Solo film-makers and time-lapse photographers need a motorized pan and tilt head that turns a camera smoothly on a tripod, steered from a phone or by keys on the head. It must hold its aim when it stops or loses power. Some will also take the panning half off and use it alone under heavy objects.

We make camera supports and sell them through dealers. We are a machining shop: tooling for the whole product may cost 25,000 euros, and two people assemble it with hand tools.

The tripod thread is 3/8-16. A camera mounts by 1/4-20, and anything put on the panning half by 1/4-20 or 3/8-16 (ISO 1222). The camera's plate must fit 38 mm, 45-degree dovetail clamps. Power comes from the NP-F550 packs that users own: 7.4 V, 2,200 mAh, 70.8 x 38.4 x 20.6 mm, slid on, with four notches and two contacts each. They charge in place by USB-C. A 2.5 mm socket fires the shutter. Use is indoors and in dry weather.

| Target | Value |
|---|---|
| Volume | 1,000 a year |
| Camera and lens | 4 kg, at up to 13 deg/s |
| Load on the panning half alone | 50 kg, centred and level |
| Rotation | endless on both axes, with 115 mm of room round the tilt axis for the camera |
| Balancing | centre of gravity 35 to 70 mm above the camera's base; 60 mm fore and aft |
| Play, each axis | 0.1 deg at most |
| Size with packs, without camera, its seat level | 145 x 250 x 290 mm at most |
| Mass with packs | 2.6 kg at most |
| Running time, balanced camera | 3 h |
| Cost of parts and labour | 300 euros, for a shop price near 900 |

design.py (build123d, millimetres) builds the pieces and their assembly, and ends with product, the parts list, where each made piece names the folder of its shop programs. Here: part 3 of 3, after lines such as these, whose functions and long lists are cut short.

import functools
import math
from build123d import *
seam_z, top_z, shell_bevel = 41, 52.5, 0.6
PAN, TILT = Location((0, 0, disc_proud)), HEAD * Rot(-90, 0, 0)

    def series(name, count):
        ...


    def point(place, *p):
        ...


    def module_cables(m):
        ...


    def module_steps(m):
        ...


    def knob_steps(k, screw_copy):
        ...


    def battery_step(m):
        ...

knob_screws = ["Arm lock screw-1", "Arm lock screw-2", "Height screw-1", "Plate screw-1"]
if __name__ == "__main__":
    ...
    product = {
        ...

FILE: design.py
        # Each module has its own rails, and no lead crosses a joint:
        #   VBAT 7 to 8.4 V, 1.5 A: NP-F pack, contact pins, red and black leads, battery connector, 2 A fuse, and a diode across the rail that blows the fuse if the supply is reversed
        #   VBUS 5 V, 0.5 to 2 A as the source tells on D+ and D-: USB-C socket to the BQ25886 boost charger, which feeds the pack with up to 1 A
        #     while the thermistor in the battery seat (yellow leads, sensor connector) reads 0 to 60 C; a TPD4E05U06 at the socket clamps D+, D- and both CC lines
        #   VSYS 7 to 8.4 V, 1.5 A: the charger's power path, from the pack or from VBUS, for the driver and the regulator
        #   +3V3, 50 mA: MCP1703 from VSYS, for the Bluetooth controller and the lamps; a coaxial lead runs to the antenna on the side panel
        #   motor, 0.94 A rms and 1.33 A peak a phase: DRV8833 (1.5 A rms, 2 A peak), motor connector, four-core lead
        #   three keys and four lamps: controller pins, eight-way key lead; the power key stops the drive through the driver's sleep pin
        #   shutter: controller pin, optocoupler, 2.5 mm socket
        "cables": [*module_cables("pan"), *module_cables("tilt")],
        "order": [
            *module_steps("pan"), battery_step("pan"),
            {"put": ["Arm-1"], "from": [0, 1, 0], "travel": 40}, *knob_steps(1, knob_screws[0]),
            {"group": "tilt unit", "steps": [
                *module_steps("tilt"), battery_step("tilt"),
                {"group": "camera bracket", "steps": [{"put": ["Bracket-1"]}, {"put": ["Rail-1"], "from": [0, 0, -1], "travel": 15}, {"put": series("Rail screw", 4), "from": [0, 0, -1], "travel": 15},
                                                      {"put": ["Slot nut-1"], "from": [0, 1, 0], "travel": 15}]},
                {"put": ["@camera bracket"], "from": [0, -1, 0], "travel": 15}, {"put": ["Guide block-1"], "from": [0, -1, 0], "travel": 20},
                {"put": series("Guide screw", 4), "from": [0, -1, 0], "travel": 20}, {"put": ["Thrust washer-1"], "from": [0, -1, 0], "travel": 5}, *knob_steps(3, knob_screws[2]),
                {"group": "lower plate", "steps": [{"put": ["Slider-1"]}, {"put": ["Magnet-1", "Magnet-2"], "from": [0, 0, 1], "travel": 5}]},
                {"put": ["@lower plate"], "from": [0, 0, 1], "travel": 15},
                {"group": "upper plate", "steps": [{"put": ["Camera plate-1"]}, {"put": ["Magnet-3", "Magnet-4"], "from": [0, 0, -1], "travel": 5},
                                                   {"put": ["Camera screw-1"], "from": [0, 0, -1], "travel": 20}, {"put": ["Pad-1"], "from": [0, 0, 1], "travel": 8}]},
                {"put": ["@upper plate"], "from": [-1, 0, 0], "travel": 70}, *knob_steps(4, knob_screws[3])]},
            {"put": ["@tilt unit"], "from": [0, 0, 1], "travel": 40}, *knob_steps(2, knob_screws[1]),
        ],
        "show": [{"move": {"height knob": 180, "plate knob": 180}, "seconds": 0.4}, {"move": {"height": 10, "plate": 30}, "seconds": 0.8},
                 {"move": {"height knob": 0, "plate knob": 0}, "seconds": 0.4}, {"move": {"pan": 90, "tilt": 40}, "seconds": 1.5},
                 {"move": {"pan": -90, "tilt": -40}, "seconds": 2}, {"move": {"pan": 0, "tilt": 0}, "seconds": 1.2}],
        "carries": [{"on": ["Camera plate-1"], "newtons": 40}],
        "stands": False, "mounted": ["Spindle-1", "Disc-1"],
        "spec": {"grams": 2330, "volts": 7.4, "watts": 11, "run_hours": 3, "mates": [["Camera screw-1", "1/4-20"], ["Spindle-1", "3/8-16"], ["Stud-1", "1/4-20"]],
                 "loads": [{"on": "Shell-1", "newtons": 490, "way": [0, 0, -1], "at": point(PAN, 0, 0, top_z)}, {"joint": "tilt", "newton_metres": 3}]},
    }
